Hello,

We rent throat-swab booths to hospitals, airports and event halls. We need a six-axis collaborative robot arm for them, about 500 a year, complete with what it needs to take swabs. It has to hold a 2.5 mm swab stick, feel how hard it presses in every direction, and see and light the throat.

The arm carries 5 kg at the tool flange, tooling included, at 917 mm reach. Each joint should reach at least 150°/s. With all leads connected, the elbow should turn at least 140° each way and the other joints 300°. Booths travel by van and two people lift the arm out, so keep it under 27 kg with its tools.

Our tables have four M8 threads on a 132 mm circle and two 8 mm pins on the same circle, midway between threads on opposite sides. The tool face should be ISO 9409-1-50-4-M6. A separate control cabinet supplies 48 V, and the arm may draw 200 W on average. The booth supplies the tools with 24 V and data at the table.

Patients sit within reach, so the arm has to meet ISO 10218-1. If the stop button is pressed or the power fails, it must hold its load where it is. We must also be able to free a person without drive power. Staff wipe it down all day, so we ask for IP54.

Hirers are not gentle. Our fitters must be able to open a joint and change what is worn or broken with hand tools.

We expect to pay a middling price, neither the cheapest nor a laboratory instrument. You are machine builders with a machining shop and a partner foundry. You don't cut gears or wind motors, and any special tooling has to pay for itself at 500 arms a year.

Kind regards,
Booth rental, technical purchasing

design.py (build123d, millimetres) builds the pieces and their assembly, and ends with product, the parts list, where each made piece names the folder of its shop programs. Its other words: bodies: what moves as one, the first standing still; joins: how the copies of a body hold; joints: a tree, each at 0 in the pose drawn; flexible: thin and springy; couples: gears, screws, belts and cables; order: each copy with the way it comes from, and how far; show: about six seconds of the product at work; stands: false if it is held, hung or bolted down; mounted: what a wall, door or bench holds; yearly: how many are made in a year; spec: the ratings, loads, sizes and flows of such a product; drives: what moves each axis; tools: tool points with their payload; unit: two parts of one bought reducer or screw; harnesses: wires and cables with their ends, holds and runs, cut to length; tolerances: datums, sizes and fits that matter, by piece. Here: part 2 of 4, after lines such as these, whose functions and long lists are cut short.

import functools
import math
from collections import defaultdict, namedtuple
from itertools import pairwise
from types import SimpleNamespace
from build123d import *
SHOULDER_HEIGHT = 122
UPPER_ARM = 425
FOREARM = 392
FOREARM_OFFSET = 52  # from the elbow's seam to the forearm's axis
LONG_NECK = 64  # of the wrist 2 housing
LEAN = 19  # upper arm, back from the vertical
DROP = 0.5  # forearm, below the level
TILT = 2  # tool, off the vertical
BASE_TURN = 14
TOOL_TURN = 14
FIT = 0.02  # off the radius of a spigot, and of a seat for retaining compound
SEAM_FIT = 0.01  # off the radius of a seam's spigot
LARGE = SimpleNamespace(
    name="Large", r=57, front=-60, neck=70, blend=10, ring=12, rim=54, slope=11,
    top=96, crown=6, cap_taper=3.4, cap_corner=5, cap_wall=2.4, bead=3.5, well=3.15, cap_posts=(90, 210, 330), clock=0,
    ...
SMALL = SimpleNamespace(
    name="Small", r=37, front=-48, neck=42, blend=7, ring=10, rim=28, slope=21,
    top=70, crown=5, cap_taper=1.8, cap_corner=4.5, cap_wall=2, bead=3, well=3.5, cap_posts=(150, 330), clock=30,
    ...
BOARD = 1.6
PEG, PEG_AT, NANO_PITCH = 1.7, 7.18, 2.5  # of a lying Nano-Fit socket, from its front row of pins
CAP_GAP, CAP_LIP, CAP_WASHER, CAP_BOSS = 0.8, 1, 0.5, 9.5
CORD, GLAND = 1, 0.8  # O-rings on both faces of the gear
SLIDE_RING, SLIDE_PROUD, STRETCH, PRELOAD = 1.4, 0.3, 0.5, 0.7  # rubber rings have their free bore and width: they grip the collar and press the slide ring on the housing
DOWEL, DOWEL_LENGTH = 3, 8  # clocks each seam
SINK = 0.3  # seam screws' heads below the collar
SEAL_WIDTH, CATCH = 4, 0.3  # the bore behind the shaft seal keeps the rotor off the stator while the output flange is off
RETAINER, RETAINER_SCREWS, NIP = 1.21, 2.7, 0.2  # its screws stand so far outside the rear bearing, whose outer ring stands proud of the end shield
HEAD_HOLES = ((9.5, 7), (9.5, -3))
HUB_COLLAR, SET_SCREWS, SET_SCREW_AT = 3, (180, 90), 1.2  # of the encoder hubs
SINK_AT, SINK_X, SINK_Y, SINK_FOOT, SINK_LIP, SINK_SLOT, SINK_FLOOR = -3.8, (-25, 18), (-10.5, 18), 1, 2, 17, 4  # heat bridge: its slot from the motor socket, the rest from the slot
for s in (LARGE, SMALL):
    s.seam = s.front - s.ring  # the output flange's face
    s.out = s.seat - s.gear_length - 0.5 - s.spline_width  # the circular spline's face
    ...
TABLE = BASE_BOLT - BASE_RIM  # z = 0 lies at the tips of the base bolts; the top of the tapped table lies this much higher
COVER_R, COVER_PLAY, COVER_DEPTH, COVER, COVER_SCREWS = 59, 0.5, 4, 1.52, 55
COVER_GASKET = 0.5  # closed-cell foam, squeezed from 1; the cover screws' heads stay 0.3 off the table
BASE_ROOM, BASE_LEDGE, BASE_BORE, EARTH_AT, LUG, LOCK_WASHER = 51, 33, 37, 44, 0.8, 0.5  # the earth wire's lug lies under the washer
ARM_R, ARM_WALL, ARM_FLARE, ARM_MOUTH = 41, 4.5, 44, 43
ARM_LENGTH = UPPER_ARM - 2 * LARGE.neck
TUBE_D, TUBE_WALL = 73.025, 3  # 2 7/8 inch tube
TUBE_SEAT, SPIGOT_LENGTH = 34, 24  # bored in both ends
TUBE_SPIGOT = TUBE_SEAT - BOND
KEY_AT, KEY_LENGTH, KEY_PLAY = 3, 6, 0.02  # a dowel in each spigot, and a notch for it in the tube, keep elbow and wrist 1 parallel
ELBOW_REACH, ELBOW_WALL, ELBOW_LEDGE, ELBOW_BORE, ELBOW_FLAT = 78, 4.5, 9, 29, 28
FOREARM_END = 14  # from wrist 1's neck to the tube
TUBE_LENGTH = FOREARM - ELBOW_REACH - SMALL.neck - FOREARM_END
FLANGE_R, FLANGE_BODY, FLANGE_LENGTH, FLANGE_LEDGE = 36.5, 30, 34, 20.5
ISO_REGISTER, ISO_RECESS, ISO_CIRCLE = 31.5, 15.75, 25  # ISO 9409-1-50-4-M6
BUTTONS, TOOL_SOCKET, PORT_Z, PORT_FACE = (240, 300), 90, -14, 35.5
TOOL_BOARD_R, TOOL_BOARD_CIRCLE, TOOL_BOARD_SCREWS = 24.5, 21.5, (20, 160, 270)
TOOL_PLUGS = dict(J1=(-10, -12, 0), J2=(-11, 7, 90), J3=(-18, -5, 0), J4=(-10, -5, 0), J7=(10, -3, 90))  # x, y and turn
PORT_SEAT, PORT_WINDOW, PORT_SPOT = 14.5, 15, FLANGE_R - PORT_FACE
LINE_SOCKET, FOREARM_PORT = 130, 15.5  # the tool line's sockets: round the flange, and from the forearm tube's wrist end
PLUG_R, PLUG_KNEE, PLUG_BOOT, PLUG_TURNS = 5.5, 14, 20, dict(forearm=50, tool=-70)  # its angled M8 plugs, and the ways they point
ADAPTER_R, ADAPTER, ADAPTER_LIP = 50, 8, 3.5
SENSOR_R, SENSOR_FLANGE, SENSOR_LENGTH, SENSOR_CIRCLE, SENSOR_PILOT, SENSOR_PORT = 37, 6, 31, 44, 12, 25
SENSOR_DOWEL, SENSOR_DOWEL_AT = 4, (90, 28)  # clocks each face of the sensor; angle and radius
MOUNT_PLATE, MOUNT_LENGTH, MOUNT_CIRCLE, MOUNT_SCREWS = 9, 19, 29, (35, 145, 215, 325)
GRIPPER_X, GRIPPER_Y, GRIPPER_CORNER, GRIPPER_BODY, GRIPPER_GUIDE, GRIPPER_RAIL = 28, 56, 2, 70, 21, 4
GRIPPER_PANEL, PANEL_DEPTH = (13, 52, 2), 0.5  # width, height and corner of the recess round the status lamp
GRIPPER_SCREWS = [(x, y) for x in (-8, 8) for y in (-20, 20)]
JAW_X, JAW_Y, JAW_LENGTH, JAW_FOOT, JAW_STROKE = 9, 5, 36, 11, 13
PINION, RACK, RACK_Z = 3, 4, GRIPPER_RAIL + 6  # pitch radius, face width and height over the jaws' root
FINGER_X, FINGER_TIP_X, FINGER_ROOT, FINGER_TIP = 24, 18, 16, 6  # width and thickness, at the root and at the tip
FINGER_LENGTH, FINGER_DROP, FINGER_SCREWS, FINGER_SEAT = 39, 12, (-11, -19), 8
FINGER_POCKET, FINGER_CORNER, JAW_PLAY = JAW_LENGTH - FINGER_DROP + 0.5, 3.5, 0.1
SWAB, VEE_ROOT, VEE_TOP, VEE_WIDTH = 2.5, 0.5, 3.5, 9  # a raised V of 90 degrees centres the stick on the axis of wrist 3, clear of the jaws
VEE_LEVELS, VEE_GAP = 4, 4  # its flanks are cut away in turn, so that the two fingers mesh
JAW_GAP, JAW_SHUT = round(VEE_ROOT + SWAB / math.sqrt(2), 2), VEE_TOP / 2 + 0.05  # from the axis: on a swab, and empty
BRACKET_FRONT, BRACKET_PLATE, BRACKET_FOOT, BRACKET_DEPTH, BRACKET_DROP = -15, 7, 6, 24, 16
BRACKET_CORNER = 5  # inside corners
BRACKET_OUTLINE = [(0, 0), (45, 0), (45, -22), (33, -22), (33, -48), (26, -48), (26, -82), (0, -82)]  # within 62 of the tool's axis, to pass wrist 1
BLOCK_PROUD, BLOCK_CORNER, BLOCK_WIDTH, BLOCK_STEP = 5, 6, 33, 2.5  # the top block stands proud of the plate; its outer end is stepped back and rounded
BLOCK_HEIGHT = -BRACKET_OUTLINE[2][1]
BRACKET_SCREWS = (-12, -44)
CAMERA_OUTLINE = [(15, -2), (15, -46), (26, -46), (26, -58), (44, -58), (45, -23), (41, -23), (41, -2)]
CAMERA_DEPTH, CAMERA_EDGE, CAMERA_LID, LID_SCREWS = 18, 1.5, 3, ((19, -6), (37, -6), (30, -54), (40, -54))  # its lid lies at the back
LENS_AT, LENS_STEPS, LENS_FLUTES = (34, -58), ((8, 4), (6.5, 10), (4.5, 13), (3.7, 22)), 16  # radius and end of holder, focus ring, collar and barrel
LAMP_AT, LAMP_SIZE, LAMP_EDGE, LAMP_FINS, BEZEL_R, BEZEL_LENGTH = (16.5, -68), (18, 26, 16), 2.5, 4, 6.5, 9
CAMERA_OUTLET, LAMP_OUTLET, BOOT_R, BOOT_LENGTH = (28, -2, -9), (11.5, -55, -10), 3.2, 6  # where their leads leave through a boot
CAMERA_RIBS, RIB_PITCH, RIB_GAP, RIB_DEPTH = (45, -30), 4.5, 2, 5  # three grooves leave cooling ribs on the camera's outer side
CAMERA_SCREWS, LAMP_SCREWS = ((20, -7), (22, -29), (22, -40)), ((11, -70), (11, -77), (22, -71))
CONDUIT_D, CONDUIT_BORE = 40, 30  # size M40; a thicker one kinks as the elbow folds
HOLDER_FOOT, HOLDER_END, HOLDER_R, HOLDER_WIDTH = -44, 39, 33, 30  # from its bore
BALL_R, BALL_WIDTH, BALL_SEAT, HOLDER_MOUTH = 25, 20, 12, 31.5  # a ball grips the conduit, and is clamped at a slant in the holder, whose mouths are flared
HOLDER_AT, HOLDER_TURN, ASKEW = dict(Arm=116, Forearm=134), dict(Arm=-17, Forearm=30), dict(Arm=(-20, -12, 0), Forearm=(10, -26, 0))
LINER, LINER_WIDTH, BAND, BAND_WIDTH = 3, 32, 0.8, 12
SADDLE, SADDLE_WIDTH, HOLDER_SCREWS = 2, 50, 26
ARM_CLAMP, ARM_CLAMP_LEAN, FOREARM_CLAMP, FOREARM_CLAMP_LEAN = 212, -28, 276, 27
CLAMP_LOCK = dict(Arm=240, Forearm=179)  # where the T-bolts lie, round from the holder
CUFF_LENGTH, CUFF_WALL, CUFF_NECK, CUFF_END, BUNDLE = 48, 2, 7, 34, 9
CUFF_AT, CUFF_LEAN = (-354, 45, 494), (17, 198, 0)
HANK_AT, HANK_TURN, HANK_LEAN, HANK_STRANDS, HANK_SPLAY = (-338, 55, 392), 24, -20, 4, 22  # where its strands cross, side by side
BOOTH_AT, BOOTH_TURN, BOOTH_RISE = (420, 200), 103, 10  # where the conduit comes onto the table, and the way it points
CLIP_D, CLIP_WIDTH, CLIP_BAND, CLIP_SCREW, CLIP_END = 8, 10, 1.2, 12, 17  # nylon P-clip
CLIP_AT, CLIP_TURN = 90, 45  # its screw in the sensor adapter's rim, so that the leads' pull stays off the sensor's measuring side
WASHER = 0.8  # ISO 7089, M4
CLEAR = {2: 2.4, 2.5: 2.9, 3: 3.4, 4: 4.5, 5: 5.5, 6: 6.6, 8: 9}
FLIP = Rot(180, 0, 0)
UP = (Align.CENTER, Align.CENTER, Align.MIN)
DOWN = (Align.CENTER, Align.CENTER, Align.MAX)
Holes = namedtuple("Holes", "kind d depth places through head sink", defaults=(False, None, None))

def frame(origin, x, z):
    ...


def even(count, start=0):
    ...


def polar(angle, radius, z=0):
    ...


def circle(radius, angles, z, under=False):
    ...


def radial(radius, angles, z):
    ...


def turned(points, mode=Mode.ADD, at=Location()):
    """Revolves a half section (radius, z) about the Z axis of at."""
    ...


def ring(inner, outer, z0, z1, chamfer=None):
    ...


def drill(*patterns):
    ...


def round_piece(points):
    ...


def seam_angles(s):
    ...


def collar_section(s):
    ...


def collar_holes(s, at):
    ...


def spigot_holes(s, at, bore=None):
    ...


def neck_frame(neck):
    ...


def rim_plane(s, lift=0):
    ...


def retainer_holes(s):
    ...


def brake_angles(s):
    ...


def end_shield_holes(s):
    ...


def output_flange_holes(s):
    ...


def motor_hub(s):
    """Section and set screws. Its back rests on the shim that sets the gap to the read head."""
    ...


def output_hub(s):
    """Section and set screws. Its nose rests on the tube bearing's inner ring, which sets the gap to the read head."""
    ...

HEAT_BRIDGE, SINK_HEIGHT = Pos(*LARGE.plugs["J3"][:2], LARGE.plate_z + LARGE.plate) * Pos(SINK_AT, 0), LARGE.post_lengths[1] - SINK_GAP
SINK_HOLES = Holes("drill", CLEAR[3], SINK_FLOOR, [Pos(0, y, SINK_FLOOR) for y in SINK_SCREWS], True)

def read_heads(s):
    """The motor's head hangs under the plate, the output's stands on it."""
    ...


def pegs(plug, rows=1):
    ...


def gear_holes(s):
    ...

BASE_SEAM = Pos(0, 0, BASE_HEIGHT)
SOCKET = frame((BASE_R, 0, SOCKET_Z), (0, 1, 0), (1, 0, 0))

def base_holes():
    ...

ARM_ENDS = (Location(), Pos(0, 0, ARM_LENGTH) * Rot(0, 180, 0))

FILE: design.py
def upper_arm_skin():
    with BuildPart() as skin:
        with BuildSketch(Plane.XZ):
            with BuildLine():
                edge = (LARGE.r, LARGE.ring + 1.5)
                Polyline((0, LARGE.ring), (LARGE.r, LARGE.ring), edge)
                TangentArc((ARM_R, ARM_FLARE), edge, tangent=(0, -1))
                mirror(about=Plane.XZ.offset(-ARM_LENGTH / 2))
                Line((ARM_R, ARM_FLARE), (ARM_R, ARM_LENGTH - ARM_FLARE))
                Line((0, LARGE.ring), (0, ARM_LENGTH - LARGE.ring))
            make_face()
        revolve(axis=Axis.Z)
    return skin.part


def upper_arm_room(past=0):
    end = [(0, -past), (ARM_MOUTH, -past), (ARM_MOUTH, LARGE.ring + 3), (ARM_R - ARM_WALL + 1.5, 28), (ARM_R - ARM_WALL, ARM_FLARE)]
    return end + [(r, ARM_LENGTH - z) for r, z in end[::-1]]


def arm_spigot_section():
    return [(0, 0), (LARGE.pilot - SEAM_FIT, 0, 0.6), (LARGE.pilot - SEAM_FIT, LARGE.ring), (0, LARGE.ring)]


def make_upper_arm():
    with BuildPart() as arm:
        add(upper_arm_skin())
        for end in ARM_ENDS:
            turned(arm_spigot_section(), at=end)
        turned(upper_arm_room(), Mode.SUBTRACT)
        for end in ARM_ENDS:
            drill(*spigot_holes(LARGE, end, ARM_MOUTH).values())
    return arm.part


ELBOW_END = frame((ELBOW_REACH, 0, -FOREARM_OFFSET), (0, 0, 1), (1, 0, 0))


def elbow_bend(wall=0):
    """Round sections that narrow from the elbow joint to the forearm, between two quarter ellipses"""
    with BuildPart() as bend:
        for turn in range(0, 91, 30):
            c, n = math.cos(math.radians(turn)), math.sin(math.radians(turn))
            inner, outer = (Vector(ELBOW_REACH - (ELBOW_REACH + side * LARGE.r) * c, 0, -(FOREARM_OFFSET + side * TUBE_D / 2) * n) for side in (-1, 1))
            across = inner - outer
            with BuildSketch(Plane(origin=outer + across / 2, x_dir=across, z_dir=across.cross(Vector(0, -1, 0)))):
                Circle(across.length / 2 - wall)
        loft()
    return bend.part


def elbow_room(past=0):
    with BuildPart() as room:
        add(elbow_bend(ELBOW_WALL))
        split(bisect_by=Plane.XY.offset(-ELBOW_LEDGE), keep=Keep.BOTTOM)
        split(bisect_by=Plane.YZ.offset(ELBOW_REACH - 6), keep=Keep.BOTTOM)
        turned(ring(0, LARGE.throat, -ELBOW_LEDGE - 2, LARGE.ring + past))
        with BuildSketch(Plane(ELBOW_END).offset(-8)):  # the bore has a flat for a tie mount
            Circle(ELBOW_BORE)
            with Locations((0, ELBOW_FLAT)):
                Rectangle(ELBOW_BORE, ELBOW_BORE, align=(Align.CENTER, Align.MIN), mode=Mode.SUBTRACT)
        extrude(amount=8 + SPIGOT_LENGTH + past)
    return room.part


def elbow_spigot_section():
    return [(0, 0), (TUBE_SPIGOT, 0), (TUBE_SPIGOT, SPIGOT_LENGTH, 1), (0, SPIGOT_LENGTH)]


def key_hole(root):
    """In a spigot whose root is this frame's z = 0."""
    return Holes("ream", DOWEL - 0.02, TUBE_SPIGOT - ELBOW_BORE + 0.5, [root * p for p in radial(TUBE_SPIGOT, [180], KEY_AT)], True)


def make_elbow():
    with BuildPart() as elbow:
        add(elbow_bend())
        turned(collar_section(LARGE))
        turned(elbow_spigot_section(), at=ELBOW_END)
        add(elbow_room(), mode=Mode.SUBTRACT)
        drill(*collar_holes(LARGE, Location()).values(), key_hole(ELBOW_END))
    return elbow.part


def forearm_tube_section():
    end = [(TUBE_D / 2 - TUBE_WALL, SPIGOT_LENGTH + 1.5), (TUBE_SEAT, SPIGOT_LENGTH + 1), (TUBE_SEAT, 0, 0.5), (TUBE_D / 2, 0)]
    return end + [(r, TUBE_LENGTH - z, *chamfer) for r, z, *chamfer in end[::-1]]


def make_forearm_tube():
    with BuildPart() as tube:
        turned(forearm_tube_section())
        with BuildSketch(Plane.YZ):
            with Locations((0, 0), (0, TUBE_LENGTH)):
                SlotCenterToCenter(2 * KEY_AT + 1, DOWEL + KEY_PLAY, rotation=90)
            with Locations((0, TUBE_LENGTH - FOREARM_PORT)):  # window for the tool line's socket
                Circle(PORT_WINDOW / 2)
        extrude(amount=-TUBE_D, mode=Mode.SUBTRACT)
    return tube.part


WRIST_END = Pos(0, 0, FOREARM_END) * Rot(0, 0, -90)
LINE_PORT = Holes("tap", 12, TUBE_SPIGOT - ELBOW_BORE + 1, [WRIST_END * p for p in radial(TUBE_SPIGOT, [180], FOREARM_PORT)], True, (PORT_SEAT, PORT_SPOT))


def forearm_end_section():
    s, end = SMALL, FOREARM_END + SPIGOT_LENGTH
    return [(s.throat, 0, 0.5), (s.pilot - SEAM_FIT, 0, 0.6), (s.pilot - SEAM_FIT, s.ring), (TUBE_D / 2, s.ring), (TUBE_D / 2, FOREARM_END), (TUBE_SPIGOT, FOREARM_END),
            (TUBE_SPIGOT, end, 1), (ELBOW_BORE, end, 0.5), (ELBOW_BORE, FOREARM_END), (s.throat, s.ring + 1)]


def make_forearm_end():
    with BuildPart() as end:
        turned(forearm_end_section())
        drill(*spigot_holes(SMALL, Location(), SMALL.throat).values(), key_hole(WRIST_END), LINE_PORT)
    return end.part


# ---------------------------------------------------------------- tool flange
def tool_flange_section():
    s, face, floor = SMALL, -FLANGE_LENGTH, -FLANGE_LEDGE - 3
    return [(0, face + 6), (ISO_RECESS, face + 6), (ISO_RECESS, face, 0.5), (ISO_REGISTER - FIT, face, 0.5), (ISO_REGISTER - FIT, -FLANGE_BODY),
            (FLANGE_R, -FLANGE_BODY, 0.8), (FLANGE_R, 0), *collar_section(s)[1:], (s.pilot, 0), (s.throat, 0), (s.throat, -FLANGE_LEDGE),
            (TOOL_BOARD_CIRCLE - 2.5, -FLANGE_LEDGE), (TOOL_BOARD_CIRCLE - 2.5, floor), (0, floor)]


def tool_flange_holes():
    wall = FLANGE_R - SMALL.throat + 1
    return dict(tool=Holes("tap", 6, 9, circle(ISO_CIRCLE, even(4, 45), -FLANGE_LENGTH, True)),
                pin=Holes("ream", 6, 6.5, circle(ISO_CIRCLE, [0], -FLANGE_LENGTH, True)),
                board=Holes("tap", 2.5, 5.2, circle(TOOL_BOARD_CIRCLE, TOOL_BOARD_SCREWS, -FLANGE_LEDGE)),
                buttons=Holes("tap", 12, wall, radial(FLANGE_R, BUTTONS, PORT_Z), True, (PORT_SEAT, PORT_SPOT)),
                sockets=Holes("tap", 12, wall, radial(FLANGE_R, [TOOL_SOCKET, LINE_SOCKET], PORT_Z), True, (PORT_SEAT, PORT_SPOT)),
                **collar_holes(SMALL, Location()))


def make_tool_flange():
    with BuildPart() as flange:
        turned(tool_flange_section())
        drill(*tool_flange_holes().values())
    return flange.part


def make_tool_board():
    with BuildPart() as board:
        Cylinder(TOOL_BOARD_R, BOARD, align=UP)
        drill(Holes("drill", 2.7, BOARD, circle(TOOL_BOARD_CIRCLE, TOOL_BOARD_SCREWS, BOARD), True),
              Holes("drill", PEG, BOARD, [Pos(0, 0, BOARD) * p for p in pegs(TOOL_PLUGS["J1"])], True))
    return board.part


def make_button():
    return round_piece([(0, -9), (6, -9, 0.5), (6, 0), (7, 0), (7, 1.8, 0.6), (4.8, 1.8), (4.8, 1.2), (4.4, 1.2), (4.4, 2, 0.3), (0, 2)])


def make_tool_socket(pins):
    """M8, A-coded, to IEC 61076-2-104."""
    inner = circle(0.6, even(3), 2.5) if pins > 8 else [Pos(0, 0, 2.5)]
    with BuildPart() as socket:
        turned([(0, -9), (6, -9, 0.5), (6, 0), (7, 0), (7, 3, 0.4), (4, 3), (4, -4), (2.7, -4), (2.7, 2.5), (0, 2.5)])
        drill(Holes("drill", 0.7, 4, [*inner, *circle(1.8, even(pins - len(inner)), 2.5)], True))
    return socket.part


PLUG_OUTLET = Pos(PLUG_BOOT, 0, PLUG_KNEE) * Rot(0, 90, 0)


def make_line_plug():
    """In its socket's frame: coupling screw, moulded knee and boot."""
    with BuildPart() as plug:
        turned([(0, 3), (2.75, 3), (2.75, -3.5), (4, -3.5, 0.3), (4, 3), (PLUG_R, 3, 0.4), (PLUG_R, 7.5, 0.4), (PLUG_R - 1, 7.5), (PLUG_R - 1, PLUG_KNEE), (0, PLUG_KNEE)])
        turned([(0, -PLUG_BOOT - PLUG_R - 1), (PLUG_R, -PLUG_BOOT - PLUG_R - 1, 1.5), (PLUG_R, 0, 0.6), (0, 0)], at=PLUG_OUTLET)
    return plug.part


# ---------------------------------------------------------------- tooling; each piece hangs from its z = 0
def sensor_adapter_section():
    return [(SENSOR_PILOT - 4, -ADAPTER - 2, 0.3), (SENSOR_PILOT - FIT, -ADAPTER - 2, 0.4), (SENSOR_PILOT - FIT, -ADAPTER), (ADAPTER_R, -ADAPTER, 0.5),
            (ADAPTER_R, ADAPTER_LIP, 0.5), (ISO_REGISTER + FIT, ADAPTER_LIP, 0.5), (ISO_REGISTER + FIT, 0), (SENSOR_PILOT - 4, 0, 0.3)]


def sensor_adapter_holes():
    return dict(flange=Holes("drill", CLEAR[6], ADAPTER, circle(ISO_CIRCLE, even(4, 45), -ADAPTER, True), True, (11, 3.5)),
                pin=Holes("ream", 5.98, ADAPTER, circle(ISO_CIRCLE, [0], -ADAPTER, True), True),
                sensor=Holes("tap", 5, ADAPTER + ADAPTER_LIP, circle(SENSOR_CIRCLE, even(6), -ADAPTER, True), True),
                clip=Holes("tap", 4, 8, radial(ADAPTER_R, [CLIP_AT], (ADAPTER_LIP - ADAPTER) / 2)),
                dowel=Holes("ream", SENSOR_DOWEL - 0.02, DOWEL_LENGTH / 2, [polar(*SENSOR_DOWEL_AT, -ADAPTER) * FLIP]))


def make_sensor_adapter():
    with BuildPart() as adapter:
        turned(sensor_adapter_section())
        drill(*sensor_adapter_holes().values())
    return adapter.part


def sensor_dowel_hole(place):
    return Holes("drill", SENSOR_DOWEL + 0.1, DOWEL_LENGTH / 2 + 0.5, [place], True)


def make_sensor_flange():
    with BuildPart() as flange:
        turned(ring(SENSOR_PILOT, ADAPTER_R, -SENSOR_FLANGE, 0, 0.5))
        drill(Holes("drill", CLEAR[5], SENSOR_FLANGE, circle(SENSOR_CIRCLE, even(6), 0), True), sensor_dowel_hole(polar(*SENSOR_DOWEL_AT)))
    return flange.part


SENSOR_THREADS = Holes("tap", 5, 9, circle(MOUNT_CIRCLE, MOUNT_SCREWS, -SENSOR_LENGTH, True), True)
SENSOR_OUTLET = radial(SENSOR_R - 1, [SENSOR_PORT], -SENSOR_FLANGE - 11)[0]


def make_force_sensor():
    end, gap = -SENSOR_LENGTH, -SENSOR_LENGTH + 6
    with BuildPart() as sensor:
        turned([(0, end + 3), (SENSOR_PILOT, end + 3), (SENSOR_PILOT, end, 0.4), (SENSOR_R, end, 0.5), (SENSOR_R, gap - 1), (SENSOR_R - 3, gap - 1),
                (SENSOR_R - 3, gap + 1), (SENSOR_R, gap + 1), (SENSOR_R, -SENSOR_FLANGE), (0, -SENSOR_FLANGE)])
        turned(ring(0, 5.5, 0, 2), Mode.SUBTRACT, SENSOR_OUTLET)
        drill(SENSOR_THREADS, sensor_dowel_hole(polar(*SENSOR_DOWEL_AT, end) * FLIP))
    return sensor.part


GLAND_ELBOW, GLAND_BOOT = Pos(0, 0, 11) * Rot(-90, 0, 0), 10  # its cable leaves toward the back, and so passes wrist 1


def make_sensor_gland():
    with BuildPart() as gland:
        turned([(0, 0), (5, 0), (5, 15, 1.5), (0, 15)])
        with BuildSketch(Plane.XY.offset(7)):
            RegularPolygon(6.3, 6)
        extrude(amount=5)
        turned([(0, 0), (3.2, 0), (3.2, GLAND_BOOT, 0.6), (0, GLAND_BOOT)], at=GLAND_ELBOW)
    return gland.part


def gripper_mount_section():
    return [(0, -MOUNT_LENGTH), (SENSOR_R - 5, -MOUNT_LENGTH), (SENSOR_R - 5, -MOUNT_PLATE), (SENSOR_R, -MOUNT_PLATE, 0.5), (SENSOR_R, 0, 0.5),
            (SENSOR_PILOT - FIT, 0), (SENSOR_PILOT - FIT, 2, 0.4), (0, 2)]


def gripper_mount_holes():
    return dict(sensor=Holes("drill", CLEAR[5], MOUNT_PLATE, circle(MOUNT_CIRCLE, MOUNT_SCREWS, -MOUNT_PLATE, True), True, (9.5, 5)),
                gripper=Holes("drill", CLEAR[4], MOUNT_LENGTH, [Pos(*p) for p in GRIPPER_SCREWS], True, (8, 5)),
                dowel=Holes("ream", SENSOR_DOWEL - 0.02, DOWEL_LENGTH / 2, [polar(*SENSOR_DOWEL_AT)]))


def make_gripper_mount():
    with BuildPart() as mount:
        turned(gripper_mount_section())
        with BuildSketch(Plane.XY.offset(-MOUNT_PLATE)):  # a pedestal with the gripper's outline stays
            Circle(SENSOR_R)
            RectangleRounded(GRIPPER_X, GRIPPER_Y, GRIPPER_CORNER, mode=Mode.SUBTRACT)
        extrude(amount=-MOUNT_LENGTH, mode=Mode.SUBTRACT)
        drill(*gripper_mount_holes().values())
    return mount.part


BRACKET = frame((GRIPPER_X / 2, BRACKET_FRONT, -BRACKET_DROP), (1, 0, 0), (0, -1, 0))  # on the gripper; its front face is z = 0
BRACKET_FEET = [Pos(BRACKET_FOOT, y, 7 - BRACKET_DEPTH) * Rot(0, 90, 0) for y in BRACKET_SCREWS]
GRIPPER_THREADS = [Holes("tap", 4, 8, [Pos(*p) for p in GRIPPER_SCREWS], True),
                   Holes("tap", 3, 7, [BRACKET * foot * Pos(0, 0, -BRACKET_FOOT) for foot in BRACKET_FEET], True)]
JAW_THREADS = Holes("tap", 3, JAW_Y, [frame((0, JAW_Y, z - FINGER_DROP), (1, 0, 0), (0, 1, 0)) for z in FINGER_SCREWS], True)


def make_gripper_body():
    with BuildPart() as body:
        with BuildSketch():
            RectangleRounded(GRIPPER_X, GRIPPER_Y, GRIPPER_CORNER)
        extrude(amount=-GRIPPER_BODY)
        drill(*GRIPPER_THREADS)
        with BuildSketch(Plane.XZ.offset(GRIPPER_Y / 2)):  # spare fixing holes and the status lamp's window
            with Locations((0, -40)):
                Circle(2.5)
                with GridLocations(20, 10, 2, 3):
                    Circle(1.5)
        extrude(amount=-3, mode=Mode.SUBTRACT)
        with BuildSketch(Plane.XZ.offset(GRIPPER_Y / 2)):
            with Locations((0, -GRIPPER_BODY / 2)):
                RectangleRounded(*GRIPPER_PANEL)
        extrude(amount=-PANEL_DEPTH, mode=Mode.SUBTRACT)
    return body.part


def make_gripper_guide():
    with BuildPart() as guide:
        with BuildSketch(Plane.XY.offset(-GRIPPER_BODY)):
            RectangleRounded(GRIPPER_X, GRIPPER_Y, GRIPPER_CORNER)
        extrude(amount=-GRIPPER_GUIDE)
        with Locations((0, 0, -GRIPPER_BODY - GRIPPER_GUIDE)):
            Box(GRIPPER_X - 10, GRIPPER_Y, GRIPPER_RAIL, align=DOWN)
            slot = 2 * (JAW_SHUT + JAW_STROKE + JAW_FOOT)  # T-slot of the jaws
            Box(JAW_X + 0.1, slot, GRIPPER_RAIL, align=DOWN, mode=Mode.SUBTRACT)
            Box(JAW_X + 5.1, slot, 6.1 + RACK, align=UP, mode=Mode.SUBTRACT)
            Cylinder(2.03, GRIPPER_GUIDE, align=UP, mode=Mode.SUBTRACT)
    return guide.part


def make_gripper_jaw():
    low = (Align.CENTER, Align.MIN, Align.MIN)
    with BuildPart() as jaw:
        with BuildSketch(Plane.XZ) as tongue:
            Rectangle(JAW_X, JAW_LENGTH, align=(Align.CENTER, Align.MAX))
            fillet(tongue.vertices().group_by(Axis.Y)[0], 3.5)
        extrude(amount=-JAW_Y)
        Box(JAW_X, JAW_FOOT, GRIPPER_RAIL + 1, align=low)
        with Locations((0, 0, GRIPPER_RAIL + 0.05)):
            Box(JAW_X + 5, JAW_FOOT, 6, align=low)
        with Locations((PINION + 2, -JAW_STROKE - 4, RACK_Z + 0.6)):
            Box(4, JAW_STROKE + 4 + JAW_FOOT, RACK - 0.55, align=low)
        with Locations((PINION + 2, 0, RACK_Z)):
            Box(4, JAW_FOOT, 1, align=low)
        drill(JAW_THREADS)
    return jaw.part


def make_gripper_pinion():
    top = GRIPPER_RAIL + GRIPPER_GUIDE - 0.1
    return round_piece([(0, RACK_Z + 0.2), (PINION - 0.05, RACK_Z + 0.2), (PINION - 0.05, RACK_Z + RACK), (2, RACK_Z + RACK), (2, top), (0, top)])


def finger_holes():
    return Holes("drill", CLEAR[3], FINGER_SEAT - JAW_Y, [frame((0, FINGER_SEAT, z), (1, 0, 0), (0, 1, 0)) for z in FINGER_SCREWS], True)


def vee_gaps():
    """The side and the height of each gap in the V's flanks."""
    pitch = (FINGER_LENGTH - FINGER_POCKET) / VEE_LEVELS
    return [((-1) ** k, -FINGER_POCKET - (k + 0.5) * pitch) for k in range(VEE_LEVELS)]


def finger_outline():
    return [(-FINGER_X / 2, 0), (-FINGER_TIP_X / 2, -FINGER_LENGTH), (FINGER_TIP_X / 2, -FINGER_LENGTH), (FINGER_X / 2, 0)]


def make_finger():
    """The inner face lies on y = 0, flush with the jaw's; the V stands on it."""
    with BuildPart() as finger:
        with BuildSketch(Plane.YZ):
            Polygon((0, 0), (0, -FINGER_LENGTH), (FINGER_TIP, -FINGER_LENGTH), (FINGER_ROOT, 0), align=None)
        extrude(amount=FINGER_X, both=True)
        with BuildSketch(Plane.XZ):
            Polygon(*finger_outline(), align=None)
        extrude(amount=FINGER_ROOT, both=True, mode=Mode.INTERSECT)
        with BuildSketch(Plane.XZ):  # pocket for the jaw
            RectangleRounded(JAW_X + JAW_PLAY, 2 * FINGER_POCKET, FINGER_CORNER)
        extrude(amount=-JAW_Y, mode=Mode.SUBTRACT)
        with BuildSketch(Plane.XZ.offset(-FINGER_SEAT)):  # slot for the screws' heads
            with Locations((0, sum(FINGER_SCREWS) / 2)):
                SlotCenterToCenter(FINGER_SCREWS[0] - FINGER_SCREWS[1], 2 * FINGER_CORNER, rotation=90)
        extrude(amount=-FINGER_ROOT, mode=Mode.SUBTRACT)
        with BuildSketch(Plane.XY.offset(-FINGER_LENGTH)):
            Polygon((0, 0), (0, -VEE_ROOT), (VEE_TOP - VEE_ROOT, -VEE_TOP), (VEE_WIDTH / 2, -VEE_TOP), (VEE_WIDTH / 2, 0), align=None)
            mirror(about=Plane.YZ)
        extrude(amount=FINGER_LENGTH - FINGER_POCKET, dir=(0, 0, 1))
        with BuildSketch(Plane.XZ):
            with Locations(*[(side * (VEE_WIDTH / 2 + 0.3), z) for side, z in vee_gaps()]):
                SlotOverall(VEE_WIDTH, VEE_GAP)
        extrude(amount=VEE_TOP, mode=Mode.SUBTRACT)
        drill(finger_holes())
    return finger.part


def camera_bracket_holes():
    top, *others = CAMERA_SCREWS + LAMP_SCREWS
    return dict(block=Holes("drill", CLEAR[3], BRACKET_PLATE + BLOCK_PROUD, [Pos(*top, BLOCK_PROUD)], True),
                plate=Holes("drill", CLEAR[3], BRACKET_PLATE, [Pos(*p) for p in others], True),
                foot=Holes("drill", CLEAR[3], BRACKET_FOOT, BRACKET_FEET, True))


def camera_bracket_outline():
    with BuildSketch() as outline:
        Polygon(*BRACKET_OUTLINE[::-1], align=None)
        fillet([outline.vertices().sort_by_distance(BRACKET_OUTLINE[k])[0] for k in (3, 5)], BRACKET_CORNER)
        fillet(outline.vertices().sort_by_distance(BRACKET_OUTLINE[1])[0], BLOCK_CORNER)
    return outline.sketch


def make_camera_bracket():
    width, length, corner = BRACKET_OUTLINE[1][0], -BRACKET_OUTLINE[-1][1], (Align.MIN, Align.MAX, Align.MAX)
    with BuildPart() as bracket:
        extrude(camera_bracket_outline().moved(Pos(0, 0, BLOCK_PROUD)), -BLOCK_PROUD - BRACKET_PLATE)
        with Locations((0, -BLOCK_HEIGHT, BLOCK_PROUD)):
            Box(width, length, BLOCK_PROUD, align=corner, mode=Mode.SUBTRACT)
        with Locations((BLOCK_WIDTH, 0, BLOCK_PROUD)):
            Box(width, length, BLOCK_STEP, align=corner, mode=Mode.SUBTRACT)
        Box(BRACKET_FOOT, length, BRACKET_DEPTH, align=corner)
        drill(*camera_bracket_holes().values())
    return bracket.part


CAMERA_THREADS, LAMP_THREADS = (Holes("tap", 3, 6.5, [Pos(*p) for p in spots], True) for spots in (CAMERA_SCREWS, LAMP_SCREWS))
UPWARD, DOWNWARD = Rot(-90, 0, 0), Rot(90, 0, 0)
BOOT = [(0, 0), (BOOT_R, 0), (BOOT_R, 1.5), (BOOT_R - 0.8, BOOT_LENGTH), (0, BOOT_LENGTH)]


def make_camera():
    lens, (_, ring_start), (ring_r, ring_end), _, (barrel, tip) = Pos(*LENS_AT, -CAMERA_DEPTH / 2) * DOWNWARD, *LENS_STEPS
    with BuildPart() as camera:
        with BuildSketch() as outline:
            Polygon(*CAMERA_OUTLINE, align=None)
            fillet(outline.vertices(), CAMERA_EDGE)
        extrude(amount=-CAMERA_DEPTH)
        chamfer(camera.faces().filter_by(Axis.Z).edges(), CAMERA_EDGE / 2)
        with BuildSketch(Plane.XY.offset(CAMERA_LID - CAMERA_DEPTH)):  # the lid's seam
            add(outline.sketch)
            offset(outline.sketch, -0.4, mode=Mode.SUBTRACT)
        extrude(amount=0.4)
        with Locations(CAMERA_RIBS), GridLocations(0, RIB_PITCH, 1, 3):
            Box(2 * RIB_DEPTH, RIB_GAP, CAMERA_DEPTH, align=DOWN, mode=Mode.SUBTRACT)
        steps = [p for (_, start), (r, end) in pairwise([(0, 0), *LENS_STEPS]) for p in ((r, start), (r, end, 0.3))]
        turned([(0, 0), *steps, (barrel - 0.8, tip), (barrel - 1.2, tip - 1.2), (0, tip - 0.7)], at=lens)
        with Locations(*[lens * p for p in circle(ring_r, even(LENS_FLUTES), ring_start + 1)]):  # grip of the focus ring
            Box(1, 1, ring_end - ring_start, align=UP, mode=Mode.SUBTRACT)
        turned(BOOT, at=Pos(CAMERA_OUTLET) * UPWARD)
        drill(CAMERA_THREADS, Holes("drill", 1.3, 1.5, [Pos(*p, -CAMERA_DEPTH) * FLIP for p in LID_SCREWS], True, (3.4, 0.5)))
    return camera.part


def make_lamp():
    (x, y), (width, height, depth) = LAMP_AT, LAMP_SIZE
    with BuildPart() as lamp:
        with Locations(LAMP_AT):
            Box(*LAMP_SIZE, align=DOWN)
        fillet(lamp.edges().filter_by(Axis.Y), LAMP_EDGE)
        chamfer(lamp.faces().filter_by(Axis.Y).edges(), 0.6)
        with Locations((x, y, -depth)), GridLocations(0, RIB_PITCH, 1, LAMP_FINS):  # cooling fins at the back
            Box(width, RIB_GAP, RIB_DEPTH, align=UP, mode=Mode.SUBTRACT)
        turned([(0, 0), (BEZEL_R - 1, 0), (BEZEL_R - 1, 1.5), (BEZEL_R, 1.5), (BEZEL_R, BEZEL_LENGTH, 0.5), (BEZEL_R - 1.2, BEZEL_LENGTH), (2, BEZEL_LENGTH - 4), (0, BEZEL_LENGTH - 3)],
               at=Pos(x, y - height / 2, -depth / 2) * DOWNWARD)  # bezel and reflector
        turned(BOOT, at=Pos(LAMP_OUTLET) * UPWARD)
        drill(LAMP_THREADS)
    return lamp.part

# ---------------------------------------------------------------- dress pack: Z along the link, X toward the conduit
def make_clamp_liner(r):
    """A rubber strip, drawn at its free thickness, which the band squeezes onto the link."""
    w, b = LINER_WIDTH / 2, BAND_WIDTH / 2 + 0.2
    return round_piece([(r - STRETCH, -w), (r + LINER + 2.5, -w, 1.2), (r + LINER + 2.5, -b), (r + LINER, -b), (r + LINER, b), (r + LINER + 2.5, b), (r + LINER + 2.5, w, 1.2),
                        (r - STRETCH, w)])


def make_clamp_band(r):
    return round_piece(ring(r + LINER, r + LINER + BAND, -BAND_WIDTH / 2, BAND_WIDTH / 2))


def make_clamp_lock(r):
    """Two trunnions in the band's loops, drawn together by a T-bolt and its nut."""
    outer = r + LINER + BAND
    with BuildPart() as lock:
        with BuildSketch():
            with Locations((outer + 4, 0)):
                for side in (-1, 1):
                    with Locations((0, side * 16)):
                        Circle(6.5)
                    Polygon(*[(-10, side * 12), (4, side * 21), (-19, side * 35)][::side], align=None)
            Circle(outer, mode=Mode.SUBTRACT)
        extrude(amount=BAND_WIDTH / 2, both=True)
        with Locations((outer + 4, -16), (outer + 4, 16)):
            Cylinder(4, BAND_WIDTH + 9)
        bolt = Pos(outer + 4, 0) * Rot(90, 0, 0)
        turned(ring(0, 3, -18, 32), at=bolt)
        with BuildSketch(Plane(bolt).offset(21)):
            RegularPolygon(5.7, 6)
        extrude(amount=8)
    return lock.part


HOLDER_THREADS = Holes("tap", 5, 10, [Pos(HOLDER_FOOT, y) * Rot(0, -90, 0) for y in (-HOLDER_SCREWS / 2, HOLDER_SCREWS / 2)], True)  # brass inserts
SADDLE_HOLES = Holes("drill", CLEAR[5], SADDLE, [place * Pos(0, 0, SADDLE) for place in HOLDER_THREADS.places], True)


def on_saddle(link):
    return Pos(HOLDER_AT[link], 0) * Rot(HOLDER_TURN[link], 0, 0)


def make_clamp_saddle(r, link):
    top = HOLDER_AT[link] + HOLDER_FOOT
    with BuildPart() as saddle:
        with BuildSketch():
            Rectangle(top, SADDLE_WIDTH, align=(Align.MIN, Align.CENTER))
            Rectangle(top - SADDLE, SADDLE_WIDTH - 2 * SADDLE, align=(Align.MIN, Align.CENTER), mode=Mode.SUBTRACT)
            Circle(r + LINER + BAND, mode=Mode.SUBTRACT)
        extrude(amount=LINER_WIDTH / 2 - 4, both=True)
        add(make_clamp_liner(r), mode=Mode.SUBTRACT)
        drill(SADDLE_HOLES._replace(places=[on_saddle(link) * place for place in SADDLE_HOLES.places]))
    return saddle.part


def make_conduit_holder():
    with BuildPart() as holder:
        with BuildSketch() as outline:
            with Locations((HOLDER_FOOT, 0)):
                Rectangle(HOLDER_END - HOLDER_FOOT, 2 * HOLDER_R, align=(Align.MIN, Align.CENTER))
            chamfer(outline.vertices().group_by(Axis.X)[-1], 18)
            fillet(outline.vertices(), 4)
        extrude(amount=HOLDER_WIDTH / 2, both=True)
        Sphere(BALL_R, mode=Mode.SUBTRACT)
        for side in (Location(), FLIP):
            turned([(0, BALL_SEAT / 2), (BALL_R - 0.5, BALL_SEAT / 2), (HOLDER_MOUTH, HOLDER_WIDTH / 2), (0, HOLDER_WIDTH / 2)], Mode.SUBTRACT, side)
        with Locations(*[(HOLDER_FOOT + 18, side * HOLDER_R, 0) for side in (-1, 1)]):  # pockets in the foot
            Box(28, 10, HOLDER_WIDTH - 7, mode=Mode.SUBTRACT)
        with Locations(*[(0, side * HOLDER_R, 0) for side in (-1, 1)]):  # hinge and catch of the lid
            Box(12, 6, HOLDER_WIDTH - 8)
        with Locations(*[(HOLDER_END, 0, side * (HOLDER_WIDTH / 2 - 2.5)) for side in (-1, 1)]):  # rails that take a second holder
            Box(10, 24, 5)
        drill(HOLDER_THREADS)
    return holder.part


def make_holder_ball():
    with BuildPart() as ball:
        Sphere(BALL_R)
        turned(ring(CONDUIT_D / 2, BALL_R + 1, -BALL_WIDTH / 2, BALL_WIDTH / 2), Mode.INTERSECT)
    return ball.part


def make_conduit_cuff():
    """A rubber end sleeve, with its free bore, on the conduit's mouth at z = 0; its neck grips the cables."""
    bore, outside = CONDUIT_D / 2 - STRETCH, CONDUIT_D / 2 + CUFF_WALL
    return round_piece([(bore, -CUFF_LENGTH, 0.8), (outside, -CUFF_LENGTH), (outside, 2 * CUFF_WALL, CUFF_WALL), (CUFF_NECK, 2 * CUFF_WALL, 6), (CUFF_NECK, CUFF_END, 1),
                        (BUNDLE / 2, CUFF_END, 1), (BUNDLE / 2, 0, 1), (bore, 0)])


def make_cable_clip():
    """The cables run along Y over x = 0; the screw has closed the legs."""
    outside = CLIP_D / 2 + CLIP_BAND
    with BuildPart() as clip:
        with BuildSketch(Plane.XZ):
            Rectangle(CLIP_END, 2 * CLIP_BAND, align=Align.MIN)
            with Locations((0, outside)):
                Circle(outside)
                Circle(CLIP_D / 2, mode=Mode.SUBTRACT)
        extrude(amount=CLIP_WIDTH / 2, both=True)
        fillet(clip.edges().filter_by(Axis.Z).group_by(Axis.X)[-1], 0.4 * CLIP_WIDTH)
        drill(Holes("drill", CLEAR[4], 2 * CLIP_BAND, [Pos(CLIP_SCREW, 0, 2 * CLIP_BAND)], True))
    return clip.part


# ---------------------------------------------------------------- where the joints stand
def turn_y(angle, x, z):
    return Vector(x, 0, z).rotate(Axis.Y, angle)


ARM_WAY, FOREARM_WAY = turn_y(LEAN, 0, 1), turn_y(-DROP, -1, 0)
WRIST_WAY, TOOL_WAY, SIDE = turn_y(-TILT, 1, 0), turn_y(-TILT, 0, 1), Vector(0, -1, 0)
TABLE_TOP = Pos(0, 0, TABLE)
BASE = TABLE_TOP * Rot(0, 0, BASE_TURN)
TIE_MOUNT = BASE * Pos(EARTH_AT, 0, BASE_LEDGE) * FLIP
J1 = frame((0, 0, TABLE + SHOULDER_HEIGHT), SIDE, (0, 0, 1))
J2 = frame(J1.position + SIDE * (LARGE.neck - LARGE.seam), ARM_WAY, SIDE)
J3 = frame(J2.position + ARM_WAY * UPPER_ARM, -ARM_WAY, SIDE)
ELBOW = frame(J3.position + SIDE * LARGE.seam, FOREARM_WAY, SIDE)
ELBOW_MOUNT = ELBOW * ELBOW_END * Pos(0, ELBOW_FLAT, 2) * Rot(90, 0, 0)
J4 = frame(ELBOW.position - SIDE * FOREARM_OFFSET + FOREARM_WAY * FOREARM, -FOREARM_WAY, -SIDE)
J5 = frame(J4.position + SIDE * (LONG_NECK - SMALL.seam), -SIDE, WRIST_WAY)
J6 = frame(J5.position - WRIST_WAY * (SMALL.neck - SMALL.seam), WRIST_WAY, TOOL_WAY)
FLANGE = J6 * Pos(0, 0, SMALL.seam) * Rot(0, 0, TOOL_TURN)
TOOL = FLANGE * Pos(0, 0, -FLANGE_LENGTH)
SENSOR = TOOL * Pos(0, 0, -ADAPTER)
MOUNT = SENSOR * Pos(0, 0, -SENSOR_LENGTH)
GRIPPER = MOUNT * Pos(0, 0, -MOUNT_LENGTH)
RAIL = GRIPPER * Pos(0, 0, -GRIPPER_BODY - GRIPPER_GUIDE - GRIPPER_RAIL)
JAWS = [RAIL * Rot(0, 0, turn) * Pos(0, JAW_GAP) for turn in (0, 180)]
CAMERA = GRIPPER * BRACKET * Pos(0, 0, -BRACKET_PLATE)
ARM_HOLDER = frame(J2.position + ARM_WAY * ARM_CLAMP, turn_y(LEAN, 1, 0), ARM_WAY) * Rot(0, 0, ARM_CLAMP_LEAN)
FOREARM_HOLDER = frame((ELBOW * Pos(FOREARM_CLAMP, 0, -FOREARM_OFFSET)).position, turn_y(-DROP, 0, 1), FOREARM_WAY) * Rot(0, 0, FOREARM_CLAMP_LEAN)
CLAMPS = dict(Arm=ARM_HOLDER, Forearm=FOREARM_HOLDER)
BALLS = {link: at * on_saddle(link) * Rot(*ASKEW[link]) for link, at in CLAMPS.items()}
BOOTH = TABLE_TOP * Pos(*BOOTH_AT, CONDUIT_D / 2) * Rot(0, 0, BOOTH_TURN) * Rot(0, -BOOTH_RISE, 0)
CUFF = TABLE_TOP * Pos(*CUFF_AT) * Rot(*CUFF_LEAN)
HANK = TABLE_TOP * Pos(*HANK_AT) * Rot(0, 0, HANK_TURN) * Rot(0, HANK_LEAN, 0)
CLIP = TOOL * sensor_adapter_holes()["clip"].places[0] * Rot(0, 0, CLIP_TURN) * Pos(-CLIP_SCREW, 0)
LINE_PORTS = dict(tool=FLANGE * radial(PORT_FACE, [LINE_SOCKET], PORT_Z)[0], forearm=J4 * neck_frame(SMALL.neck) * LINE_PORT.places[0] * Pos(0, 0, -PORT_SPOT))
LINE_PLUGS = {body: port * Rot(0, 0, PLUG_TURNS[body]) for body, port in LINE_PORTS.items()}

# Each module: its axis, size, housing, frame and neck, the collar on its output, and the bodies of its housing and of its output.
Module = namedtuple("Module", "name s housing at neck collar case out")
MODULES = [
    Module("base", LARGE, "Large housing", J1, LARGE.neck, BASE * BASE_SEAM, "shoulder", "base"),
    Module("shoulder", LARGE, "Large housing", J2, LARGE.neck, J1 * neck_frame(LARGE.neck), "upper arm", "shoulder"),
    Module("elbow", LARGE, "Large housing", J3, LARGE.neck, ELBOW, "upper arm", "forearm"),
    Module("wrist 1", SMALL, "Small housing", J4, SMALL.neck, J5 * neck_frame(LONG_NECK), "forearm", "wrist link 1"),
    Module("wrist 2", SMALL, "Long-neck housing", J5, LONG_NECK, J6 * neck_frame(SMALL.neck), "wrist link 1", "wrist link 2"),
    Module("wrist 3", SMALL, "Small housing", J6, SMALL.neck, FLANGE, "wrist link 2", "tool"),
]
LINKS = ["base", "shoulder", "upper arm", "forearm", "wrist link 1", "wrist link 2", "tool"]

# ---------------------------------------------------------------- copies, joins and the order of assembly
PLACES, BODIES, JOINS, FITTED = defaultdict(list), defaultdict(list, base=[]), [], defaultdict(dict)


def copies(piece, body, *places):
    names = [f"{piece}-{len(PLACES[piece]) + k + 1}" for k in range(len(places))]
    PLACES[piece] += places
    BODIES[body] += names
    return names


def point(at, x=0, y=0, z=0):
    return [round(v, 3) for v in (at * Pos(x, y, z)).position]


def way(at, x=0, y=0, z=0):
    return [round(v, 6) for v in (at * Pos(x, y, z)).position - at.position]


def put(names, at=None, travel=0):
    """A step in which the copies come along the Z of at, from below if travel is negative."""
    return {"put": names, "from": way(at, z=math.copysign(1, travel)), "travel": abs(travel)} if at else {"put": names}


def group(name, steps, at=None, travel=0):
    return [{"group": name, "steps": steps}, put(["@" + name], at, travel)]


def screws(piece, body, places, travel=40):
    return put(copies(piece, body, *places), places[0], travel)


def join(a, b, how):
    JOINS.append([a[0], b[0], how])


def works(m):
    """The frame of what is built into a joint's housing."""
    return m.at * Rot(0, 0, m.s.clock)


def build_module(m):
    """The steps that build one joint on the bench."""
    s, at, rotor, fitted = m.s, works(m), m.name + " rotor", FITTED[m.name]
    out, far = m.collar * Pos(0, 0, -s.seam), s.top - s.seam

    def part(name, body=m.case, place=at, key=None):
        fitted[key or name] = copies(f"{s.name} {name}", body, place)
        return fitted[key or name]

    def bearing(name, z, inner, outer=m.case):
        return part(name + " inner ring", inner, at * Pos(0, 0, z)) + part(name + " outer ring", outer, at * Pos(0, 0, z))

    def fasten(length, places, d=s.fine, body=m.case, on=at):
        return screws(f"Screw M{d}x{length}", body, [on * p for p in places], far / 2)

    def posts(under, angles, z):
        step = screws(f"{s.name} {under} standoff", m.case, [at * p for p in circle(s.post_circle, angles, z)], far / 2)
        fitted[under + " posts"] = dict(zip(angles, step["put"]))
        return step

    def encoder(name, body, place, set_screws, seats):
        """seats: the radii on which the set screws bear."""
        hub, track = part(name + " encoder hub", body, place), part("encoder ring", body, place)
        join(track, hub, "glue")
        tips = [radial(r + s.set_screw, [angle], set_screws.places[0].position.Z)[0] for r, angle in zip(seats, SET_SCREWS)]
        return [*group(f"{m.name} {name} encoder", [put(hub), put(track, place, 10)], at, far), *(screws(f"Set screw M2x{s.set_screw}", body, [place * p], 5) for p in tips)]

    def heat_bridge():
        place = at * HEAT_BRIDGE
        bridge, pads = copies("Heat bridge", m.case, place), copies("Thermal pad", m.case, *[place * Pos(x - SINK_AT, 0, SINK_HEIGHT) for x in s.leg])
        for pad in pads:
            join([pad], bridge, "glue")
        return [put(bridge, at, 40), fasten(8, SINK_HOLES.places, on=place), put(pads, at, 40)]

    housing = fitted["housing"] = copies(m.housing, m.case, m.at)
    seal, stator = part("shaft seal", place=at * Pos(0, 0, s.seat + GLAND + SEAL_WIDTH) * FLIP), part("motor stator")
    shaft, hub, magnets = part("motor shaft", rotor), part("rotor hub", rotor), part("motor rotor", rotor)
    wave, plate, brake, retainer = part("wave generator", rotor), part("encoder plate"), at * Pos(0, 0, s.shield[1]), at * Pos(0, 0, s.shoulder - RETAINER)
    spline = part("brake hub", rotor, brake)
    front, rear, pilot = bearing("motor bearing", s.nose, rotor, m.out), bearing("motor bearing", s.shoulder, rotor), bearing("tube bearing", s.tube_z, m.out)
    flange, tube, spring = part("output flange", m.out, out), part("cable tube", m.out, out), part("wave washer", m.out, out * Pos(0, 0, s.tube_stop))
    dowel = seam_dowel(s, m.collar, m.out, flange)
    mouths = [part("grommet", m.out, out * place) for place in (Pos(0, 0, s.hub_end) * FLIP, Pos(0, 0, s.tube_end))]
    for a, b in ((seal, housing), (stator, housing), (hub, shaft), (front, shaft), (rear, shaft), (spline, shaft), (wave, shaft), (pilot[1:], plate),
                 (tube, flange), (mouths[0], tube), (mouths[1], tube)):
        join(a, b, "press")  # the housing is heated and shrinks onto the stator
    join(magnets, hub, "glue")
    fitted["heads"] = copies("Encoder read head", m.case, *[at * head for head in read_heads(s)])
    heads = [step for name, head in zip(fitted["heads"], read_heads(s))
             for step in (put([name], at * head, 10), fasten(5, [head * Pos(*p, BOARD) for p in HEAD_HOLES], 2))]
    spare = [a for a in s.posts if a not in s.cap_posts]
    # Rotor, end shield, brake and motor encoder are built as a cartridge. Each bearing is pressed on by its inner ring; the cartridge slides home on a guide mandrel.
    # A depth gauge across the standoffs, on which the read head's plate will lie, picks the shim that brings the read gap to READ_GAP within 0.05.
    cartridge = [
        put(shaft), put(hub, at, far), put(magnets, at, far),
        *group(m.name + " end shield", [put(part("end shield")), put(rear, at, -20), put(part("bearing retainer", place=retainer), at, -20),
                                        screws("Retainer screw", m.case, [retainer * p for p in retainer_holes(s).places])], at, far),
        put(spline, at, far), put(part("brake magnet", place=brake) + part("brake armature", place=brake) + part("brake disc", rotor, brake), at, far),
        fasten(s.brake_screw, circle(s.brake_circle, brake_angles(s), s.brake_length - s.fine - 0.5), on=brake),
        posts("plate", s.posts, s.shield[1]), put(part("encoder shim", rotor, at * Pos(0, 0, s.shim_z)), at, far),
        *encoder("motor", rotor, at * polar(180, 0, s.motor_track), motor_hub(s)[1], (s.brake_seat - s.flat, s.tail - FIT / 2)),
    ]
    return [
        put(housing), put(stator + part("motor windings"), at, far),
        *group(m.name + " cartridge", cartridge, at, far), fasten(s.shield_screw, end_shield_holes(s)["screws"].places),
        put(seal, at, -far), put(wave, at, -far), put(front, at, -far), put(part("gear O-ring", place=at * Pos(0, 0, s.seat + GLAND / 2)), at, -far),
        put(part("flexspline") + part("roller bearing outer ring") + part("roller bearing inner ring", m.out, out) + part("circular spline", m.out, out), at, -far),
        fasten(s.gear_screw, gear_holes(s).places, s.m),
        *group(m.name + " output", [put(flange), put(tube, at, 20), put(spring, at, far), dowel, put(mouths[0], at, -10),
                                    put(part("output O-ring", m.out, out * Pos(0, 0, s.out - GLAND / 2)), at, far)], at, -far),
        fasten(s.out_screw, output_flange_holes(s)["gear"].places, s.m, m.out, out),
        *group(m.name + " encoder plate", [put(plate), put(pilot, at, 10), *heads], at, far),
        posts("board", s.posts, s.plate_z + s.plate),
        *encoder("output", m.out, at * Pos(0, 0, s.out_track) * FLIP, output_hub(s)[1], [s.tube_tail - FIT / 2] * 2),
        *(heat_bridge() if s is LARGE else []),
        put(mouths[1], at, 10), put(part("drive board", place=at * Pos(0, 0, s.board_z)), at, 40),
        *([fasten(6, circle(s.post_circle, spare, s.board_z + BOARD))] if spare else []),
        posts("cap", s.cap_posts, s.board_z + BOARD),
    ]


def pressed_pin(piece, body, place, host):
    pin = copies(piece, body, place)
    join(pin, host, "press")
    return put(pin, place, 15)


def seam_dowel(s, collar, body, spigot):
    dowel = copies("Seam dowel", body, collar * Pos(s.dowel_at, 0, -DOWEL_LENGTH / 2))
    join(dowel, spigot, "press")
    return put(dowel, collar, -15)


def seam_screws(s, collar, body):
    return [screws(f"Seam screw M{s.m}x{s.seam_screw}", body, [collar * p], 15) for p in radial(s.collar - SINK, seam_angles(s), s.screw_height)]


def slide_ring(m):
    return put(copies(f"{m.s.name} slide ring", m.out, m.collar * Pos(0, 0, m.s.ring - SLIDE_RING - 0.1)), m.collar, 10)


def rolled_on(piece, body, collar):
    # The ring is endless: it is parked on the link before the seam closes, and at this step rolled over the screws
    return {"put": copies(piece, body, collar * Pos(0, 0, -PRELOAD / 2)), "in_place": "opened"}


def close_module(m):
    s = m.s
    gasket, cap = copies(f"{s.name} cap gasket", m.case, m.at * Location(rim_plane(s))), copies(f"{s.name} cap", m.case, m.at)
    wells = [m.at * p for p in circle(s.post_circle, s.cap_screws, s.boss_z + s.cap_wall)]
    join(gasket, cap, "glue")  # the foam has a self-adhesive back
    return [rolled_on(f"{s.name} seam ring", m.out, m.collar), *group(m.name + " cap", [put(cap), put(gasket, m.at, -30)], m.at, 60), screws(f"{s.name} cap washer", m.case, wells),
            screws(f"Cap screw M{s.fine}x8", m.case, [p * Pos(0, 0, CAP_WASHER) for p in wells])]


def build_arm():
    m1, m2, m3, m4, m5, m6 = MODULES
    bench = {m.name: build_module(m) for m in MODULES}
    module = lambda m, *how: group(m.name + " joint", bench[m.name], *how)
    fasten = lambda m: seam_screws(m.s, m.collar, m.out)
    for owner, m in ((m1, m2), (m5, m4), (m6, m5)):
        bench[owner.name].append(slide_ring(m))
    low, high, wrist = (m.at * neck_frame(m.neck) for m in (m2, m3, m4))
    arm, elbow = copies("Upper arm", "upper arm", low), copies("Elbow", "forearm", ELBOW)
    tube, end = copies("Forearm tube", "forearm", ELBOW * ELBOW_END), copies("Forearm end", "forearm", wrist)
    join(tube, elbow, "glue")
    join(end, tube, "glue")
    key = radial(TUBE_D / 2 - 0.1 - KEY_LENGTH, [180], KEY_AT)[0]
    anchor = copies("Tie mount", "forearm", ELBOW_MOUNT)
    join(anchor, elbow, "glue")
    forearm = [put(elbow), put(anchor, wrist, -40), pressed_pin("Tube dowel", "forearm", ELBOW * ELBOW_END * key, elbow), put(tube, wrist, -40),
               *group("forearm end", [put(end), pressed_pin("Tube dowel", "forearm", wrist * WRIST_END * key, end), seam_dowel(SMALL, wrist, "forearm", end)], wrist, -40)]
    holes, socket = base_holes(), BASE * SOCKET
    foot, mount = copies("Base", "base", BASE), copies("Tie mount", "base", TIE_MOUNT)
    join(mount, foot, "glue")
    base = [put(foot), put(mount, TIE_MOUNT, 40), put(copies("Base socket", "base", socket), socket, 20),
            screws("Screw M3x10", "base", [BASE * p * Pos(0, 0, 3) for p in holes["socket"].places]),
            *[screws(piece, "base", [BASE * p * Pos(0, 0, z) for p in holes["earth"].places], 50) for piece, z in (("Earth washer", LUG), ("Earth screw", LUG + LOCK_WASHER))],
            screws("Base bolt", "base", [BASE * p for p in holes["bolts"].places], 60), slide_ring(m1)]
    ports = [screws(piece, "tool", [FLANGE * p], 20) for piece, angles in (("Flange button", BUTTONS), ("Line socket", [LINE_SOCKET]), ("Tool socket", [TOOL_SOCKET]))
             for p in radial(PORT_FACE, angles, PORT_Z)]
    post, *plain = (FLANGE * p * Pos(0, 0, BOARD) for p in tool_flange_holes()["board"].places)
    flange = [put(copies("Tool flange", "tool", FLANGE)), put(copies("Tool board", "tool", FLANGE * Pos(0, 0, -FLANGE_LEDGE)), FLANGE, 40),
              screws("Small cap standoff", "tool", [post]), screws("Screw M2.5x6", "tool", plain), *ports, slide_ring(m6)]
    FITTED["flange"]["post"], = flange[2]["put"]
    return [
        *module(m1), *module(m2, m2.collar, 40), *fasten(m2),
        *group("foot", base, J1, -40), *fasten(m1),
        put(copies("Base gasket", "base", BASE * Pos(0, 0, COVER_DEPTH - COVER_GASKET)), J1, -10),
        put(copies("Base cover", "base", BASE * Pos(0, 0, COVER_DEPTH - COVER_GASKET - COVER)), J1, -10),
        screws("Cover screw", "base", [BASE * p * Pos(0, 0, COVER_GASKET + COVER) for p in holes["cover"].places]),
        *group("upper arm link", [put(arm), seam_dowel(LARGE, low, "upper arm", arm), seam_dowel(LARGE, high, "upper arm", arm)], low, 40),
        *seam_screws(LARGE, low, "upper arm"), *module(m3, low, 40), *seam_screws(LARGE, high, "upper arm"),
        *group("forearm link", [*forearm, *module(m4, wrist, -40), *seam_screws(SMALL, wrist, "forearm"), slide_ring(m3)], J3, -40), *fasten(m3),
        *module(m5, J4, -40), *fasten(m4), *module(m6, J5, -40), *fasten(m5),
        *group("flange", flange, J6, -40), *fasten(m6), screws("Line socket", "forearm", [LINE_PORTS["forearm"]], 20),
        *[rolled_on(f"{s.name} link band", body, at) for s, body, at in ((LARGE, "upper arm", low), (LARGE, "upper arm", high), (SMALL, "forearm", wrist))],
        *[step for m in MODULES for step in close_module(m)],
    ]


def build_tooling():
    under = lambda at, holes: [at * p * Pos(0, 0, -holes.head[1]) for p in holes.places]
    adapter, mount = copies("Sensor adapter", "tool", TOOL), copies("Gripper mount", "tool", MOUNT)
    pins = [pressed_pin("Flange dowel", "tool", TOOL * Pos(ISO_CIRCLE, 0, -6), adapter),
            pressed_pin("Sensor dowel", "tool", SENSOR * polar(*SENSOR_DOWEL_AT, DOWEL_LENGTH / 2) * FLIP, adapter)]
    seat = CLIP * Pos(CLIP_SCREW, 0, 2 * CLIP_BAND)
    clip = [put(copies("Cable clip", "tool", CLIP), CLIP, 20), screws("Clip washer", "tool", [seat]), screws("Screw M4x10", "tool", [seat * Pos(0, 0, WASHER)])]
    sensor = copies("Force sensor flange", "tool", SENSOR) + copies("Force sensor", "tool", SENSOR) + copies("Force sensor gland", "tool", SENSOR * SENSOR_OUTLET)
    gripper = copies("Gripper body", "tool", GRIPPER) + copies("Gripper guide", "tool", GRIPPER) + copies("Gripper pinion", "pinion", RAIL)
    fingers, bracket = [], GRIPPER * BRACKET
    for body, jaw in zip(("jaw 1", "jaw 2"), JAWS):
        gripper += copies("Gripper jaw", body, jaw)
        seats = [jaw * Pos(0, 0, -FINGER_DROP) * p for p in finger_holes().places]
        fingers += [put(copies("Finger", body, jaw * Pos(0, 0, -FINGER_DROP)), seats[0], 20), screws("Screw M3x8", body, seats)]
    return [
        *group("adapter", [put(adapter), *pins, *clip], TOOL, -20), screws("Adapter screw with thread lock", "tool", under(TOOL, sensor_adapter_holes()["flange"])),
        put(sensor, TOOL, -20), screws("Screw M5x16", "tool", [SENSOR * p for p in circle(SENSOR_CIRCLE, even(6), -SENSOR_FLANGE, True)]),
        *group("gripper", [put(gripper), put(mount, TOOL, 20), pressed_pin("Sensor dowel", "tool", MOUNT * polar(*SENSOR_DOWEL_AT, -DOWEL_LENGTH / 2), mount),
                           screws("Screw M4x20", "tool", under(MOUNT, gripper_mount_holes()["gripper"])), *fingers], TOOL, -20),
        screws("Screw M5x10", "tool", under(MOUNT, gripper_mount_holes()["sensor"])),
        put(copies("Camera bracket", "tool", bracket), bracket * BRACKET_FEET[0], 20), screws("Screw M3x12", "tool", [bracket * p for p in BRACKET_FEET]),
        put(copies("Camera", "tool", CAMERA) + copies("Lamp", "tool", CAMERA), bracket, -30),
        *[screws(piece, "tool", [bracket * p for p in camera_bracket_holes()[name].places]) for piece, name in (("Bracket screw", "plate"), ("Block screw", "block"))],
    ]


def build_dress_pack():
    steps = []
    for (link, at), body, tube in zip(CLAMPS.items(), ("upper arm", "forearm"), ("Upper arm-1", "Forearm tube-1")):
        liner, band, saddle = (copies(f"{link} clamp {name}", body, at) for name in ("liner", "band", "saddle"))
        bore = at * on_saddle(link)
        holder = copies(f"{link} conduit holder", body, bore) + copies(f"{link} holder ball", body, BALLS[link])
        join(liner, [tube], "clamp")
        turn, outward = at * Rot(0, 0, CLAMP_LOCK[link]), Rot(0, 90, 0)
        lock = copies(f"{link} clamp lock", body, turn)  # it goes into the loops of the band's ends from outside, once the band is on
        join(saddle, band, "clamp")
        steps += [{"put": liner, "in_place": "wound"}, {"put": band, "in_place": "wound"}, put(lock, turn * outward, 30),
                  *group(f"{link.lower()} holder", [put(holder), put(saddle, at * outward, -20), screws("Screw M5x10", body, [bore * p for p in SADDLE_HOLES.places])], at * outward, 20)]
    plugs = [put(copies("Line plug", body, at), at, 15) for body, at in LINE_PLUGS.items()]
    return [*steps, put(copies("Conduit cuff", "forearm", CUFF), CUFF, 60), *plugs, put(copies("Base plug", "base", BASE * SOCKET), BASE * SOCKET, 20)]


ORDER = build_arm() + build_tooling() + build_dress_pack()
